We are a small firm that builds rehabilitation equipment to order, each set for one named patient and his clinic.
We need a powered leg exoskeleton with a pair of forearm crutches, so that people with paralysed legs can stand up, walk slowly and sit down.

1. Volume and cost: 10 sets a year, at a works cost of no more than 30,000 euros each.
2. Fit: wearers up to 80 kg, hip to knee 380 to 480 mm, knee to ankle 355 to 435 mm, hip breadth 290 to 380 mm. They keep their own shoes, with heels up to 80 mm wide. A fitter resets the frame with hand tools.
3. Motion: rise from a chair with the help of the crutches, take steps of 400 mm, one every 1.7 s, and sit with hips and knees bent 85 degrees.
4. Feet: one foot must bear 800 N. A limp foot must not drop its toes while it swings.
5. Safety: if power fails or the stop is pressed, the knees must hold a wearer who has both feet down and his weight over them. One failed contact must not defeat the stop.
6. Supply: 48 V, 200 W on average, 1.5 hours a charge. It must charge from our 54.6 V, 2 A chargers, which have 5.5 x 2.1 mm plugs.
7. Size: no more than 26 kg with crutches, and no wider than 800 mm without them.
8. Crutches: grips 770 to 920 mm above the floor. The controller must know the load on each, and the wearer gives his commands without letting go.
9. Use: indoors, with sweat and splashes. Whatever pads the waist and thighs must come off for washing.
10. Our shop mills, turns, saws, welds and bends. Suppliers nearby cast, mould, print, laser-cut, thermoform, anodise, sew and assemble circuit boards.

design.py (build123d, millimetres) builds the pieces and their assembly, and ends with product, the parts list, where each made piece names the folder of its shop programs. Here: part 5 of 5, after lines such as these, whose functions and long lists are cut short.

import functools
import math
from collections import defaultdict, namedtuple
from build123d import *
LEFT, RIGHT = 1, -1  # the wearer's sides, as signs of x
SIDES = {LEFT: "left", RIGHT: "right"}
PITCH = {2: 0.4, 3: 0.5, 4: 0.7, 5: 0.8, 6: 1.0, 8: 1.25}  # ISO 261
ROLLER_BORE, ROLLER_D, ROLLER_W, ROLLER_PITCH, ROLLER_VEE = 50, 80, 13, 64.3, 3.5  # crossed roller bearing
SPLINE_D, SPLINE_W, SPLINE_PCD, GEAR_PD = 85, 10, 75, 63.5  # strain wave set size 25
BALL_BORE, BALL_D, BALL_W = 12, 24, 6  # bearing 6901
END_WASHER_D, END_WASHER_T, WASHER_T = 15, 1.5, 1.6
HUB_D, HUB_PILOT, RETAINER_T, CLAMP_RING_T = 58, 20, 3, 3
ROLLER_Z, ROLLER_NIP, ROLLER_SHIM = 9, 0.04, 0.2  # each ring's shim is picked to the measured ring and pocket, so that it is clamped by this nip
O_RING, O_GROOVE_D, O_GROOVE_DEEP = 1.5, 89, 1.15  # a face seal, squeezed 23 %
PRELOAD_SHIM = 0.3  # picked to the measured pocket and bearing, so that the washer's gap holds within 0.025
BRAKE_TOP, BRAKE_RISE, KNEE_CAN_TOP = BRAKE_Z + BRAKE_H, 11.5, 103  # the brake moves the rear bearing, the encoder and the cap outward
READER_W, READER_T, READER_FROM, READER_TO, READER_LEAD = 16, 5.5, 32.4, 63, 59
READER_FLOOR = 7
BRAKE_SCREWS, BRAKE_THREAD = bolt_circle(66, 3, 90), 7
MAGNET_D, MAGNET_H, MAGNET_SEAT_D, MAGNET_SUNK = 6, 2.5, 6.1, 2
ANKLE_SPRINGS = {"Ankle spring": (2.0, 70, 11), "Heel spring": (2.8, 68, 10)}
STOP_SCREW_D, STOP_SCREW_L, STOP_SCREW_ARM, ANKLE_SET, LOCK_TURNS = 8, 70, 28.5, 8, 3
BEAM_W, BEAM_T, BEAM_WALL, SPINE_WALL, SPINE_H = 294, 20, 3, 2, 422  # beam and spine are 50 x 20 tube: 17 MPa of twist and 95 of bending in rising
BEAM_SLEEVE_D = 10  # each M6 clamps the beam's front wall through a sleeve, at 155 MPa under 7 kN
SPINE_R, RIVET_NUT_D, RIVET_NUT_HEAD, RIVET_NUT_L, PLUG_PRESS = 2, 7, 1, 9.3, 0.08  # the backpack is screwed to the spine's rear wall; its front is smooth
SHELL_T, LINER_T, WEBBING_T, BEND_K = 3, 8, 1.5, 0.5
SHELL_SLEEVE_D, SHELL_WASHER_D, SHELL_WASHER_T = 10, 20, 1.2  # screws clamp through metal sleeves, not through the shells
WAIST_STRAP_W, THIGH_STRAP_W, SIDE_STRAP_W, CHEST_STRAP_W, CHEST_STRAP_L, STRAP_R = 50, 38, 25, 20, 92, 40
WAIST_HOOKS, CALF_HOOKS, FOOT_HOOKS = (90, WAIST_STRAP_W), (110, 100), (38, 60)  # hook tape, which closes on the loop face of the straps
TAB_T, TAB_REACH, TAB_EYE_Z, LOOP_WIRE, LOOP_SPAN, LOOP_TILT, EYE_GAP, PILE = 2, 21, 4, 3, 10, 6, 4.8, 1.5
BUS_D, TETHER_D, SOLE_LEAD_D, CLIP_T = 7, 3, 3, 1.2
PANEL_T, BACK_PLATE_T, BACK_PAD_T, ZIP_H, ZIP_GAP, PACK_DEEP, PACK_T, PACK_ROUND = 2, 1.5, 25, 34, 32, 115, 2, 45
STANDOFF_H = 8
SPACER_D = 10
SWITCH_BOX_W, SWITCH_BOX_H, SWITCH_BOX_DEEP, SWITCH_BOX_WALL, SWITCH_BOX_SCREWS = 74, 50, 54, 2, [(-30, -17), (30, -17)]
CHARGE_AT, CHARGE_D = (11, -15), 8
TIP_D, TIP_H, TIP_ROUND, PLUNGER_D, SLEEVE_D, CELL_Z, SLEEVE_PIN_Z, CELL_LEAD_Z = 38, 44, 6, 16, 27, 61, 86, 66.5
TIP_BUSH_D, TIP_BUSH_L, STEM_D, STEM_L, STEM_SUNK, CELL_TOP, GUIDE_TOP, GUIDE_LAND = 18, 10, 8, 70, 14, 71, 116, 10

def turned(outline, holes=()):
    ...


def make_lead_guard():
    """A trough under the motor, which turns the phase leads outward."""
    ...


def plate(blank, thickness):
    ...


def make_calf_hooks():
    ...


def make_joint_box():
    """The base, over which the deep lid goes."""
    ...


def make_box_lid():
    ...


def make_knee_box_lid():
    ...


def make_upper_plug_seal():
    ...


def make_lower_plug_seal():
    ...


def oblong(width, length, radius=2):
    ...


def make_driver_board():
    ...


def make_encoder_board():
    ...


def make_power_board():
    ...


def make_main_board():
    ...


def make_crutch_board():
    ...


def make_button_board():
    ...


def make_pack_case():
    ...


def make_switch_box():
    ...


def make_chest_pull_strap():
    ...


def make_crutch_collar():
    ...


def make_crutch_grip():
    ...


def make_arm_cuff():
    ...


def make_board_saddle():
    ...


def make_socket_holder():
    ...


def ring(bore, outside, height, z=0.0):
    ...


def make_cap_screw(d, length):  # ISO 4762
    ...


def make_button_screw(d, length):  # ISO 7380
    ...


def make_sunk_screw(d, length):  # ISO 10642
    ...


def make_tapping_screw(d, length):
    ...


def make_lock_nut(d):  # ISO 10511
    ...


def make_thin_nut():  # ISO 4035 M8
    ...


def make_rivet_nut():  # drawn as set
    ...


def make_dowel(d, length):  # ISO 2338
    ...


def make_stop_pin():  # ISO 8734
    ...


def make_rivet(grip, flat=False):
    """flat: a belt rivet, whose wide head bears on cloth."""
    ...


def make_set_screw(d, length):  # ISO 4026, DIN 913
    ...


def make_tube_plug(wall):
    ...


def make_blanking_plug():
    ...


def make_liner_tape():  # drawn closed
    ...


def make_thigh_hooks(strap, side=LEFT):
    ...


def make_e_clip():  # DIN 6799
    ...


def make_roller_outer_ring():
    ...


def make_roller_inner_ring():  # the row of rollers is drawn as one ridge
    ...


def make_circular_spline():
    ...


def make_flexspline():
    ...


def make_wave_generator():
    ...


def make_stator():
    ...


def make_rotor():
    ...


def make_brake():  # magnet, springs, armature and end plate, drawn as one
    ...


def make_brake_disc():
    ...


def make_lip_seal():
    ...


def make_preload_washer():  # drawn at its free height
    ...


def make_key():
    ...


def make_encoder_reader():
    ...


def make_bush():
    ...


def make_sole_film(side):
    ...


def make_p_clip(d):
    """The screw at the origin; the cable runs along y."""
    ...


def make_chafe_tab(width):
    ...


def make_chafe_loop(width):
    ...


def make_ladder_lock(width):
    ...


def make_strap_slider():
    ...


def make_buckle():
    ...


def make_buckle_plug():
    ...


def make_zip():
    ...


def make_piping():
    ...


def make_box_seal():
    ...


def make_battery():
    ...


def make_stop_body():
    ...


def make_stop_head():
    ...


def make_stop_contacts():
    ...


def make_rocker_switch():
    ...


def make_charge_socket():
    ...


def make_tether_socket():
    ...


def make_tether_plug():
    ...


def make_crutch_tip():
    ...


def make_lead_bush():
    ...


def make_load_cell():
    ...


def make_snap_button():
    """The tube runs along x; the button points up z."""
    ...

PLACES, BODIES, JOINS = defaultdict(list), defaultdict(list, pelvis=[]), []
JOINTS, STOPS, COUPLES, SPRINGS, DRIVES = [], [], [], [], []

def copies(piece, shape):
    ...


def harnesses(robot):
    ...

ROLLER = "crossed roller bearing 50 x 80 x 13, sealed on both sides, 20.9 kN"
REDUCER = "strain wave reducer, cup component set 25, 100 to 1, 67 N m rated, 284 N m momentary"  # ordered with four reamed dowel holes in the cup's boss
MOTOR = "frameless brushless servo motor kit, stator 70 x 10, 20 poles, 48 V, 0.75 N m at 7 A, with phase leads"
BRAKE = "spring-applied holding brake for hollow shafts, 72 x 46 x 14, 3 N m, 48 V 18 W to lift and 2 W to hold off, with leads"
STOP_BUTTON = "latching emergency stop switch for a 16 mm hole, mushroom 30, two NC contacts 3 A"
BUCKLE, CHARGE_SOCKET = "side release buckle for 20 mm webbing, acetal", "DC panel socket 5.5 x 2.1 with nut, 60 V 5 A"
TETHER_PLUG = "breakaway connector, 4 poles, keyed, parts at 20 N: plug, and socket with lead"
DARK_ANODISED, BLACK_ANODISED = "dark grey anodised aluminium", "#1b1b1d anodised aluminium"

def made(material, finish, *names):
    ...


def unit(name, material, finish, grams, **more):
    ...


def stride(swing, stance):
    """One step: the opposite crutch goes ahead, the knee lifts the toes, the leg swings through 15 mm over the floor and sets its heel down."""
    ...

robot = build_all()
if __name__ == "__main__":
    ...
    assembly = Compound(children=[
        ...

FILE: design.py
        *copies("Chest pull strap", make_chest_pull_strap()),  # Chest pull strap
        *copies("Joint box", make_joint_box()),  # Joint box
        *copies("Box lid", make_box_lid()),  # Box lid
        *copies("Knee box lid", make_knee_box_lid()),  # Knee box lid
        *copies("Upper plug seal", make_upper_plug_seal()),  # Upper plug seal
        *copies("Lower plug seal", make_lower_plug_seal()),  # Lower plug seal
        *copies("Switch box", make_switch_box()),  # Switch box
        *copies("Pack case", make_pack_case()),  # Pack case
        *copies("Crutch grip", make_crutch_grip()),  # Crutch grip
        *copies("Board saddle", make_board_saddle()),  # Board saddle
        *copies("Socket holder", make_socket_holder()),  # Socket holder
        *copies("Lead guard", make_lead_guard()),  # Lead guard
        *copies("Arm cuff", make_arm_cuff()),  # Arm cuff
        *copies("Crutch collar", make_crutch_collar()),  # Crutch collar
        *copies("Driver board", make_driver_board()),  # Driver board
        *copies("Encoder board", make_encoder_board()),  # Encoder board
        *copies("Power board", make_power_board()),  # Power board
        *copies("Main board", make_main_board()),  # Main board
        *copies("Crutch board", make_crutch_board()),  # Crutch board
        *copies("Button board", make_button_board()),  # Button board
        *copies("Output bearing outer ring", make_roller_outer_ring()),  # Output bearing outer ring
        *copies("Output bearing inner ring", make_roller_inner_ring()),  # Output bearing inner ring
        *copies("Circular spline", make_circular_spline()),  # Circular spline
        *copies("Flexspline", make_flexspline()),  # Flexspline
        *copies("Wave generator", make_wave_generator()),  # Wave generator
        *copies("Motor stator", make_stator()),  # Motor stator
        *copies("Motor rotor", make_rotor()),  # Motor rotor
        *copies("Knee brake", make_brake()),  # Knee brake
        *copies("Knee brake disc", make_brake_disc()),  # Knee brake disc
        *copies("Lip seal", make_lip_seal()),  # Lip seal
        *copies("Key", make_key()),  # Key
        *copies("End washer", ring(3.2, END_WASHER_D, END_WASHER_T)),  # End washer
        *copies("Preload washer", make_preload_washer()),  # Preload washer
        *copies("Preload shim", ring(20, BALL_D - 0.1, PRELOAD_SHIM)),  # Preload shim
        *copies("Stop pin", make_stop_pin()),  # Stop pin
        *copies("Inner ring shim", ring(ROLLER_BORE + 0.1, 60, ROLLER_SHIM)),  # Inner ring shim
        *copies("Outer ring shim", ring(70, ROLLER_D - 0.1, ROLLER_SHIM)),  # Outer ring shim
        *copies("Panel spacer", ring(5.3, SPACER_D, PANEL_T - RIVET_NUT_HEAD)),  # Panel spacer
        *copies("Beam sleeve", ring(6.4, BEAM_SLEEVE_D, BEAM_T - BEAM_WALL)),  # Beam sleeve
        *copies("Blanking plug", make_blanking_plug()),  # Blanking plug
        *copies("Box seal", make_box_seal()),  # Box seal
        *copies("Encoder ring", ring(HUB_D, 2 * READER_FROM - 0.8, 5, READER_FLOOR - 5)),  # Encoder ring
        *copies("Encoder reader", make_encoder_reader()),  # Encoder reader
        *copies("Ankle bush", make_bush()),  # Ankle bush
        *copies("Left sole film", make_sole_film(LEFT)),  # Left sole film
        *copies("Right sole film", make_sole_film(RIGHT)),  # Right sole film
        *copies("P-clip 3", make_p_clip(SOLE_LEAD_D)),  # P-clip 3
        *copies("P-clip 7", make_p_clip(BUS_D)),  # P-clip 7
        *copies("Chafe tab 38", make_chafe_tab(THIGH_STRAP_W)),  # Chafe tab 38
        *copies("Chafe loop 38", make_chafe_loop(THIGH_STRAP_W)),  # Chafe loop 38
        *copies("Chafe tab 50", make_chafe_tab(WAIST_STRAP_W)),  # Chafe tab 50
        *copies("Chafe loop 50", make_chafe_loop(WAIST_STRAP_W)),  # Chafe loop 50
        *copies("Ladder lock", make_ladder_lock(SIDE_STRAP_W)),  # Ladder lock
        *copies("Buckle", make_buckle()),  # Buckle
        *copies("Buckle plug", make_buckle_plug()),  # Buckle plug
        *copies("Liner tape", make_liner_tape()),  # Liner tape
        *copies("Waist hook tape", plate(oblong(*WAIST_HOOKS), PILE)),  # Waist hook tape
        *copies("Calf hook tape", make_calf_hooks()),  # Calf hook tape
        *copies("Foot hook tape", plate(oblong(*FOOT_HOOKS), PILE)),  # Foot hook tape
        *copies("Upper thigh hook tape", make_thigh_hooks("upper")),  # Upper thigh hook tape
        *copies("Left lower thigh hook tape", make_thigh_hooks("lower", LEFT)),  # Left lower thigh hook tape
        *copies("Right lower thigh hook tape", make_thigh_hooks("lower", RIGHT)),  # Right lower thigh hook tape
        *copies("Beam plug", make_tube_plug(BEAM_WALL)),  # Beam plug
        *copies("Spine plug", make_tube_plug(SPINE_WALL)),  # Spine plug
        *copies("Zip", make_zip()),  # Zip
        *copies("Piping", make_piping()),  # Piping
        *copies("Strap slider", make_strap_slider()),  # Strap slider
        *copies("Battery", make_battery()),  # Battery
        *copies("Stop button body", make_stop_body()),  # Stop button body
        *copies("Stop button head", make_stop_head()),  # Stop button head
        *copies("Stop button nut", ring(16, 20, 4, -SWITCH_BOX_WALL - 4)),  # Stop button nut
        *copies("Stop button contacts", make_stop_contacts()),  # Stop button contacts
        *copies("Crutch tip", make_crutch_tip()),  # Crutch tip
        *copies("Lead bush", make_lead_bush()),  # Lead bush
        *copies("Tether socket", make_tether_socket()),  # Tether socket
        *copies("Tether plug", make_tether_plug()),  # Tether plug
        *copies("Load cell", make_load_cell()),  # Load cell
        *copies("Tip bush", turned([(PLUNGER_D, 0), (TIP_BUSH_D, 0), (TIP_BUSH_D, TIP_BUSH_L, 0.3), (PLUNGER_D, TIP_BUSH_L)])),  # Tip bush
        *copies("Plunger stem", make_dowel(STEM_D, STEM_L)),  # Plunger stem
        *copies("Set screw M4x5", make_set_screw(4, 5)),  # Set screw M4x5
        *copies("Set screw M8x70", make_set_screw(STOP_SCREW_D, STOP_SCREW_L)),  # Set screw M8x70
        *copies("Snap button", make_snap_button()),  # Snap button
        *copies("Ball bearing outer ring", turned([(16.4, 0), (BALL_D, 0, 0.3), (BALL_D, BALL_W, 0.3), (16.4, BALL_W)])),  # Ball bearing outer ring
        *copies("Ball bearing inner ring", ring(BALL_BORE, 15.8, BALL_W)),  # Ball bearing inner ring

        *copies("O-ring", Torus((SPLINE_D + O_RING) / 2, O_RING / 2)),  # O-ring
        *copies("Encoder magnet", ring(0, MAGNET_D, MAGNET_H)),  # Encoder magnet
        *copies("Main switch", make_rocker_switch()),  # Main switch
        *copies("Charge socket", make_charge_socket()),  # Charge socket
        *copies("Charge socket nut", ring(CHARGE_D, 11, 2, -SWITCH_BOX_WALL - 2)),  # Charge socket nut
        *copies("E-clip", make_e_clip()),  # E-clip
        *copies("Standoff", ring(3, 4.2, STANDOFF_H)),  # Standoff
        *copies("Stud", turned([(0, 0), (4, 0), (4, 10, 0.45), (0, 10)])),  # Stud
        *copies("Shell sleeve", ring(5.3, SHELL_SLEEVE_D, SHELL_T)),  # Shell sleeve
        *copies("Shell washer", ring(5.3, SHELL_WASHER_D, SHELL_WASHER_T)),  # Shell washer
        *copies("Washer M6", ring(6.4, 12, WASHER_T)),  # Washer M6
        *copies("Cap screw M2x4", make_cap_screw(2, 4)),  # Cap screw M2x4
        *copies("Cap screw M3x25", make_cap_screw(3, 25)),  # Cap screw M3x25
        *copies("Cap screw M4x16", make_cap_screw(4, 16)),  # Cap screw M4x16
        *copies("Cap screw M4x20", make_cap_screw(4, 20)),  # Cap screw M4x20
        *copies("Button screw M3x12", make_button_screw(3, 12)),  # Button screw M3x12
        *copies("Button screw M3x8", make_button_screw(3, 8)),  # Button screw M3x8
        *copies("Button screw M4x10", make_button_screw(4, 10)),  # Button screw M4x10
        *copies("Button screw M4x12", make_button_screw(4, 12)),  # Button screw M4x12
        *copies("Button screw M4x35", make_button_screw(4, 35)),  # Button screw M4x35
        *copies("Button screw M4x8", make_button_screw(4, 8)),  # Button screw M4x8
        *copies("Button screw M5x12", make_button_screw(5, 12)),  # Button screw M5x12
        *copies("Button screw M5x16", make_button_screw(5, 16)),  # Button screw M5x16
        *copies("Button screw M5x25", make_button_screw(5, 25)),  # Button screw M5x25
        *copies("Button screw M6x16", make_button_screw(6, 16)),  # Button screw M6x16
        *copies("Button screw M6x18", make_button_screw(6, 18)),  # Button screw M6x18
        *copies("Button screw M6x20", make_button_screw(6, 20)),  # Button screw M6x20
        *copies("Button screw M6x30", make_button_screw(6, 30)),  # Button screw M6x30
        *copies("Button screw M6x35", make_button_screw(6, 35)),  # Button screw M6x35
        *copies("Sunk screw M3x10", make_sunk_screw(3, 10)),  # Sunk screw M3x10
        *copies("Sunk screw M4x8", make_sunk_screw(4, 8)),  # Sunk screw M4x8
        *copies("Sunk screw M4x20", make_sunk_screw(4, 20)),  # Sunk screw M4x20
        *copies("Sunk screw M5x10", make_sunk_screw(5, 10)),  # Sunk screw M5x10
        *copies("Sunk screw M5x16", make_sunk_screw(5, 16)),  # Sunk screw M5x16
        *copies("Sunk screw M5x20", make_sunk_screw(5, 20)),  # Sunk screw M5x20
        *copies("Sunk screw M6x20", make_sunk_screw(6, 20)),  # Sunk screw M6x20
        *copies("Tapping screw 2.2x6.5", make_tapping_screw(2.2, 6.5)),  # Tapping screw 2.2x6.5
        *copies("Tapping screw 2.2x9.5", make_tapping_screw(2.2, 9.5)),  # Tapping screw 2.2x9.5
        *copies("Tapping screw 2.9x9.5", make_tapping_screw(2.9, 9.5)),  # Tapping screw 2.9x9.5
        *copies("Dowel 4x14", make_dowel(4, 14)),  # Dowel 4x14
        *copies("Dowel 5x12", make_dowel(5, 12)),  # Dowel 5x12
        *copies("Dowel 6x16", make_dowel(6, 16)),  # Dowel 6x16
        *copies("Rivet 4x5", make_rivet(5)),  # Rivet 4x5
        *copies("Belt rivet 4x4.5", make_rivet(4.5, flat=True)),  # Belt rivet 4x4.5
        *copies("Belt rivet 4x7", make_rivet(7, flat=True)),  # Belt rivet 4x7
        *copies("Belt rivet 4x7.5", make_rivet(7.5, flat=True)),  # Belt rivet 4x7.5
        *copies("Lock nut M4", make_lock_nut(4)),  # Lock nut M4
        *copies("Lock nut M5", make_lock_nut(5)),  # Lock nut M5
        *copies("Thin nut M8", make_thin_nut()),  # Thin nut M8
        *copies("Rivet nut M5", make_rivet_nut()),  # Rivet nut M5
    ])
    standing = {f"{side} {joint}": 0 for side in SIDES.values() for joint in ("hip", "knee", "ankle")}
    product = {
        "name": "Lower limb rehabilitation exoskeleton",
        "yearly": 10,
        "pieces": {
            **made("aluminium 6061-T6", DARK_ANODISED, "Gear housing"),
            **made("aluminium 7075-T6", "aluminium", "Output hub", "Bearing retainer", "Rotor hub", "Shank link", "Shank bar", "Ankle cheek", "Left foot plate",
                   "Right foot plate", "Cuff clamp", "Knee rotor hub", "Hip stop block"),
            **made("aluminium 6061-T6", "aluminium", "Motor flange", "Motor housing", "Motor cover", "Sensor sleeve", "Tip plunger", "Crutch tube", "Crutch leg", "Spine block",
                   "Knee motor housing", "Knee motor cover"),
            **made("stainless steel 303", "stainless steel", "Cup clamp ring", "Rotor shaft", "Knee rotor shaft", "Ankle pin"),
            **made("aluminium 7075-T6", BLACK_ANODISED, "Thigh link", "Thigh bar", "Hip plate", "Left cuff bracket", "Right cuff bracket"),
            **made("aluminium 6061-T6", BLACK_ANODISED, "Pelvic arm", "Rear beam", "Spine"),
            **made("acetal (POM)", "white plastic", "Stem guide"),
            **made("structural steel S700MC", "zinc steel", "Stirrup"),
            **made("aluminium 5052-H32", "aluminium", "Encoder cap", "Shin plate", "Shin bracket", "Back plate", "Battery strap", "Battery chock"),
            **made("spring steel", "blackened steel", *ANKLE_SPRINGS),
            **made("PP", "#f6f6f2 plastic", "Left waist shell", "Right waist shell", "Left thigh shell", "Right thigh shell"),
            **made("foam", "#1f4796 fabric", "Left waist liner", "Right waist liner", "Left thigh liner", "Right thigh liner"),
            **made("foam", "#1a1a1c fabric", "Shin pad", "Back pad", "Back riser", "Spine pad", "Battery pad", "Battery sleeve", "Chock pad", "Left shoulder pad",
                   "Right shoulder pad"),
            **made("rubber", "black rubber", "Tread", "Insole"),
            **made("foam", "black rubber", "Upper plug seal", "Lower plug seal"),
            **made("fabric", "#1a1a1c fabric", "Under foot strap", "Over foot strap", "Waist strap", "Upper thigh strap", "Left lower thigh strap",
                   "Right lower thigh strap", "Calf band"),  # nylon with a loop face
            **made("fabric", "#1a1a1c fabric", "Pack panel", "Pack cover", "Left shoulder strap", "Right shoulder strap", "Left side strap", "Right side strap",
                   "Chest strap", "Chest pull strap", "Waist tab"),
            **made("PA12", "#e8e3b8 plastic", "Joint box", "Box lid", "Knee box lid"),
            **made("PA12", "#2a2b2d plastic", "Switch box", "Pack case", "Crutch grip", "Board saddle", "Socket holder", "Heel cup"),
            **made("PA12", "#aeb3b8 plastic", "Arm cuff", "Lead guard"),
            **made("aluminium 6061-T6", "#aeb3b8 anodised aluminium", "Crutch collar"),
            **made("FR4", "green", "Driver board", "Encoder board", "Power board", "Main board", "Crutch board", "Button board"),
            "Output bearing outer ring": unit(ROLLER, "bearing steel", "ground steel", 157),
            "Output bearing inner ring": unit(ROLLER, "bearing steel", "ground steel", 113),
            "Circular spline": unit(REDUCER, "cast iron", "grey steel", 210),
            "Flexspline": unit(REDUCER, "alloy steel", "bright steel", 84),
            "Wave generator": unit(REDUCER, "bearing steel", "bright steel", 126),
            "Motor stator": unit(MOTOR, "laminated silicon steel and copper", "copper", 192),
            "Motor rotor": unit(MOTOR, "steel ring with neodymium magnets", "nickel", 72),
            "Knee brake": unit(BRAKE, "steel", "blackened steel", 200, threads=[
                {"male": False, "d": 3, "pitch": PITCH[3], "from": [x, y, BRAKE_TOP], "to": [x, y, BRAKE_TOP - BRAKE_THREAD]} for x, y in BRAKE_SCREWS]),
            "Knee brake disc": unit(BRAKE, "bakelite", "dark grey plastic", 5),
            "Lip seal": unit("rotary shaft seal 12 x 22 x 4, nbr", "rubber NBR", "black rubber", 2),
            "Key": unit("round-ended shaft key 4 x 4 x 10, C45", "steel C45", "steel", 1.1),
            "End washer": unit("shaft end washer 3.2 x 15 x 1.5", "steel", "zinc steel", 2),
            "Preload washer": unit("bearing preload spring 20 x 23.7 x 0.5, three waves, 1.2 high", "spring steel", "blackened steel", 0.5, flexible=True),
            "Preload shim": unit("shim ring 20 x 24, picked from 0.1 to 0.8 in steps of 0.05", "steel", "steel", 0.3),
            "Stop pin": unit("hardened dowel pin 6 m6 x 16, steel, ISO 8734", "hardened steel, 60 HRC", "ground steel", 3.55),
            "Inner ring shim": unit("shim ring 50 x 60, picked from 0.1 to 0.4 in steps of 0.025", "steel", "steel", 1.3),
            "Outer ring shim": unit("shim ring 70 x 80, picked from 0.1 to 0.4 in steps of 0.025", "steel", "steel", 1.8),
            "Panel spacer": unit("spacer washer 5.3 x 10 x 1", "aluminium", "aluminium", 0.15),
            "Beam sleeve": unit("spacer sleeve 6.4 x 10 x 17, 6061-T6", "aluminium", "aluminium", 2.1),
            "Blanking plug": unit("push-in blanking plug for a 12 mm bore, head 15", "LDPE", "black plastic", 0.3),
            "Box seal": unit("closed-cell silicone sponge cord 2.5 mm, cut 378 long and spliced", "foam", "grey rubber", 0.6),
            "Encoder ring": unit("magnetic scale ring 58 x 64 x 5, two tracks", "steel", "blackened steel", 20),
            "Encoder reader": unit("absolute magnetic encoder read head, 18 bit, SPI at 3.3 V, supply 5 V 0.3 W, with lead", "aluminium", "black plastic", 6),
            "Ankle bush": unit("flanged composite bush 12 x 14 x 5, flange 20, steel lined with bronze and PTFE", "steel", "grey steel", 2.7),
            "Left sole film": unit("left sole force sensor film, three cells, with lead", "PET", "black plastic", 5),
            "Right sole film": unit("right sole force sensor film, three cells, with lead", "PET", "black plastic", 5),
            "P-clip 3": unit("nylon P-clip 3 mm, 10 wide, M4, black", "pa6", "black plastic", 0.6, flexible=True),
            "P-clip 7": unit("nylon P-clip 7 mm, 10 wide, M4, black", "pa6", "black plastic", 0.6, flexible=True),
            "Chafe tab 38": unit("orthotic strap chafe with steel loop, 38 mm", "pa6", "black plastic", 2),
            "Chafe loop 38": unit("orthotic strap chafe with steel loop, 38 mm", "stainless steel", "stainless steel", 6),
            "Chafe tab 50": unit("orthotic strap chafe with steel loop, 50 mm", "pa6", "black plastic", 2),
            "Chafe loop 50": unit("orthotic strap chafe with steel loop, 50 mm", "stainless steel", "stainless steel", 6),
            "Ladder lock": unit("ladder lock buckle 25 mm, acetal, black", "acetal (POM)", "dark grey plastic", 4),
            "Buckle": unit(BUCKLE, "acetal (POM)", "black plastic", 4),
            "Buckle plug": unit(BUCKLE, "acetal (POM)", "black plastic", 4),
            "Liner tape": unit("hook and loop tape 16 mm, both halves, cut 80 long", "fabric", "#1a1a1c fabric", 0.8),
            "Waist hook tape": unit("sew-on hook tape 50 mm, cut 90 long", "fabric", "#1a1a1c fabric", 1.5),
            "Calf hook tape": unit("sew-on hook tape 100 mm, cut 110 long", "fabric", "#1a1a1c fabric", 3.6),
            "Foot hook tape": unit("sew-on hook tape 38 mm, cut 60 long", "fabric", "#1a1a1c fabric", 0.8),
            **{strap + " thigh hook tape": unit("sew-on hook tape 38 mm, cut 85 long", "fabric", "#1a1a1c fabric", 1) for strap in ("Upper", "Left lower", "Right lower")},
            "Beam plug": unit("tube end plug 50 x 20, for a 3 mm wall", "LDPE", "black plastic", 3.5),
            "Spine plug": unit("tube end plug 50 x 20, for a 2 mm wall", "LDPE", "black plastic", 3.5),
            "Charge socket": unit(CHARGE_SOCKET, "brass", "nickel", 4, threads=[{"male": True, "d": CHARGE_D, "pitch": 0.75, "from": [0, 0, -8], "to": [0, 0, -0.5]}]),
            "Charge socket nut": unit(CHARGE_SOCKET, "brass", "nickel", 0.8, threads=[{"male": False, "d": CHARGE_D, "pitch": 0.75, "from": [0, 0, -3.9], "to": [0, 0, -2]}]),
            "Zip": unit("coil zip no. 8 on nylon tape, 1250 long", "fabric", "#2c2c2f fabric", 35),
            "Piping": unit("seam piping cord 4 mm, cut 1270 long", "fabric", "#2c2c2f fabric", 8),
            "Strap slider": unit("sternum strap slider 20 mm, acetal", "acetal (POM)", "dark grey plastic", 2),
            "Tether socket": unit(TETHER_PLUG, "brass", "black plastic", 5),
            "Tether plug": unit(TETHER_PLUG, "pa6", "black plastic", 4),
            "Battery": unit("lithium-ion battery pack 13S2P, 48 V 7 Ah 20 A, with protection board, thermistor and XT60 lead", "lithium cells in shrink sleeve", "blue plastic", 1400),
            "Stop button body": unit(STOP_BUTTON, "pa6", "yellow plastic", 5, threads=[{"male": True, "d": 16, "pitch": 1, "from": [0, 0, -9.5], "to": [0, 0, -0.5]}]),
            "Stop button head": unit(STOP_BUTTON, "pa6", "red plastic", 6),
            "Stop button nut": unit(STOP_BUTTON, "pa6", "grey plastic", 1.5, threads=[{"male": False, "d": 16, "pitch": 1, "from": [0, 0, -5.9], "to": [0, 0, -2]}]),
            "Stop button contacts": unit(STOP_BUTTON, "pa6", "grey plastic", 5),
            "Crutch tip": unit("crutch ferrule, 16 mm bore", "rubber", "#85806f rubber", 35),
            "Lead bush": unit("push-in rubber cable bush for a 6.5 mm hole", "rubber", "black rubber", 0.1),
            "Load cell": unit("through-hole load cell 19 x 9 x 10, 1 kN, 1000 ohm bridge, with lead", "stainless steel", "stainless steel", 18),
            "Tip bush": unit("plain bush 16 x 18 x 10, self-lubricating polymer", "acetal (POM)", "dark grey plastic", 0.8),
            "Plunger stem": {"bought": "ISO2338 8x70"},
            "Set screw M4x5": {"bought": "ISO4026 M4x5"},
            "Set screw M8x70": unit("long socket set screw M8 x 70 with flat point, DIN 913, 45H", "blackened steel", "blackened steel", 21.5,
                                    threads=[{"male": True, "d": STOP_SCREW_D, "pitch": PITCH[STOP_SCREW_D], "from": [0, 0, 0], "to": [0, 0, -STOP_SCREW_L]}]),
            "Snap button": unit("tube snap button 6 mm, single, for 19 mm tube", "spring steel", "zinc steel", 3.7, flexible=True),
            "Ball bearing outer ring": {"bought": "BEARING 6901"},
            "Ball bearing inner ring": {"bought": "BEARING 6901"},
            "O-ring": {"bought": "ORING 85x1.5"},
            "Encoder magnet": {"bought": "MAGNET 6x2.5"},
            "Main switch": {"bought": "SWITCH rocker"},
            "E-clip": {"bought": "DIN6799 9"},
            "Standoff": {"bought": "STANDOFF M3x8"},
            "Stud": {"bought": "STUD M4x10"},
            "Shell sleeve": unit("spacer sleeve 5.3 x 10 x 3", "stainless steel", "stainless steel", 1.3),
            "Shell washer": unit("mudguard washer 5.3 x 20 x 1.2", "stainless steel", "stainless steel", 2.8),
            "Washer M6": {"bought": "ISO7089 M6"},
            "Cap screw M2x4": {"bought": "ISO4762 M2x4"},
            "Cap screw M3x25": {"bought": "ISO4762 M3x25"},
            "Cap screw M4x16": {"bought": "ISO4762 M4x16"},
            "Cap screw M4x20": {"bought": "ISO4762 M4x20"},
            "Button screw M3x12": {"bought": "ISO7380 M3x12"},
            "Button screw M3x8": {"bought": "ISO7380 M3x8"},
            "Button screw M4x10": {"bought": "ISO7380 M4x10", "finish": "blackened steel"},
            "Button screw M4x35": {"bought": "ISO7380 M4x35"},
            "Button screw M4x8": {"bought": "ISO7380 M4x8"},
            "Button screw M4x12": {"bought": "ISO7380 M4x12"},
            "Button screw M5x12": {"bought": "ISO7380 M5x12"},
            "Button screw M5x16": {"bought": "ISO7380 M5x16"},
            "Button screw M5x25": {"bought": "ISO7380 M5x25"},
            "Button screw M6x16": {"bought": "ISO7380 M6x16"},
            "Button screw M6x18": {"bought": "ISO7380 M6x18"},
            "Button screw M6x20": {"bought": "ISO7380 M6x20"},
            "Button screw M6x30": {"bought": "ISO7380 M6x30"},
            "Button screw M6x35": {"bought": "ISO7380 M6x35"},
            "Sunk screw M3x10": {"bought": "ISO10642 M3x10"},
            "Sunk screw M4x8": {"bought": "ISO10642 M4x8"},
            "Sunk screw M4x20": {"bought": "ISO10642 M4x20"},
            "Sunk screw M5x10": {"bought": "ISO10642 M5x10"},
            "Sunk screw M5x16": {"bought": "ISO10642 M5x16"},
            "Sunk screw M5x20": {"bought": "ISO10642 M5x20"},
            "Sunk screw M6x20": {"bought": "ISO10642 M6x20"},
            "Tapping screw 2.2x6.5": {"bought": "TAPPING 2.2x6.5"},
            "Tapping screw 2.2x9.5": {"bought": "TAPPING 2.2x9.5", "finish": "blackened steel"},
            "Tapping screw 2.9x9.5": {"bought": "TAPPING 2.9x9.5"},
            "Dowel 4x14": unit("hardened dowel pin 4 m6 x 14, steel, ISO 8734", "hardened steel, 60 HRC", "ground steel", 1.36),
            "Dowel 5x12": unit("hardened dowel pin 5 m6 x 12, steel, ISO 8734", "hardened steel, 60 HRC", "ground steel", 1.82),
            "Dowel 6x16": {"bought": "ISO2338 6x16"},
            "Rivet 4x5": {"bought": "RIVET 4x5"},
            **{f"Belt rivet 4x{grip}": unit(f"copper belt rivet 4 mm, flat head 14, for a grip of {grip}", "copper", "nickel", 2.5, set=True) for grip in (4.5, 7, 7.5)},
            "Lock nut M4": {"bought": "ISO10511 M4"},
            "Lock nut M5": {"bought": "ISO7040 M5"},
            "Thin nut M8": {"bought": "ISO4035 M8"},
            "Rivet nut M5": unit("blind rivet nut M5, flat head, sheet 0.5-3, steel", "zinc steel", "zinc steel", 1.96, set=True,
                                 threads=[{"male": False, "d": 5, "pitch": PITCH[5], "from": [0, 0, 5.5 - RIVET_NUT_L], "to": [0, 0, -RIVET_NUT_L]}]),
        },
        "tolerances": {"together": [["Hip plate", "Pelvic arm"]]},  # their dowels have no play, so each pair is reamed in line and stays a set
        "bodies": BODIES, "joins": JOINS, "joints": JOINTS, "stops": STOPS, "couples": COUPLES, "springs": SPRINGS,
        "drives": DRIVES,  # 0.75 N m x 100 x 70 % rated, and 12.5 A at the peak; a wearer of 80 kg asks 64 N m for an instant in each step and 79 to rise
        "harnesses": harnesses(robot),
        "order": robot.steps,
        "balances": True,  # it walks, but it is the wearer who keeps the balance, with the crutches; empty, it is parked sitting
        "show": [*stride("left", "right")[1:], *stride("right", "left"), *stride("left", "right"), {"move": standing, "seconds": 0.6},
                 {"move": {f"{side} {joint}": 72 for side in SIDES.values() for joint in ("hip", "knee")}, "seconds": 1.2}, {"move": standing, "seconds": 1.2}],
        "carries": [{"on": [leg.foot.insole for leg in robot.legs.values()], "newtons": 800}],
        "spec": {"grams": 20380, "volts": 48, "watts": 200, "run_hours": 1.5},
    }
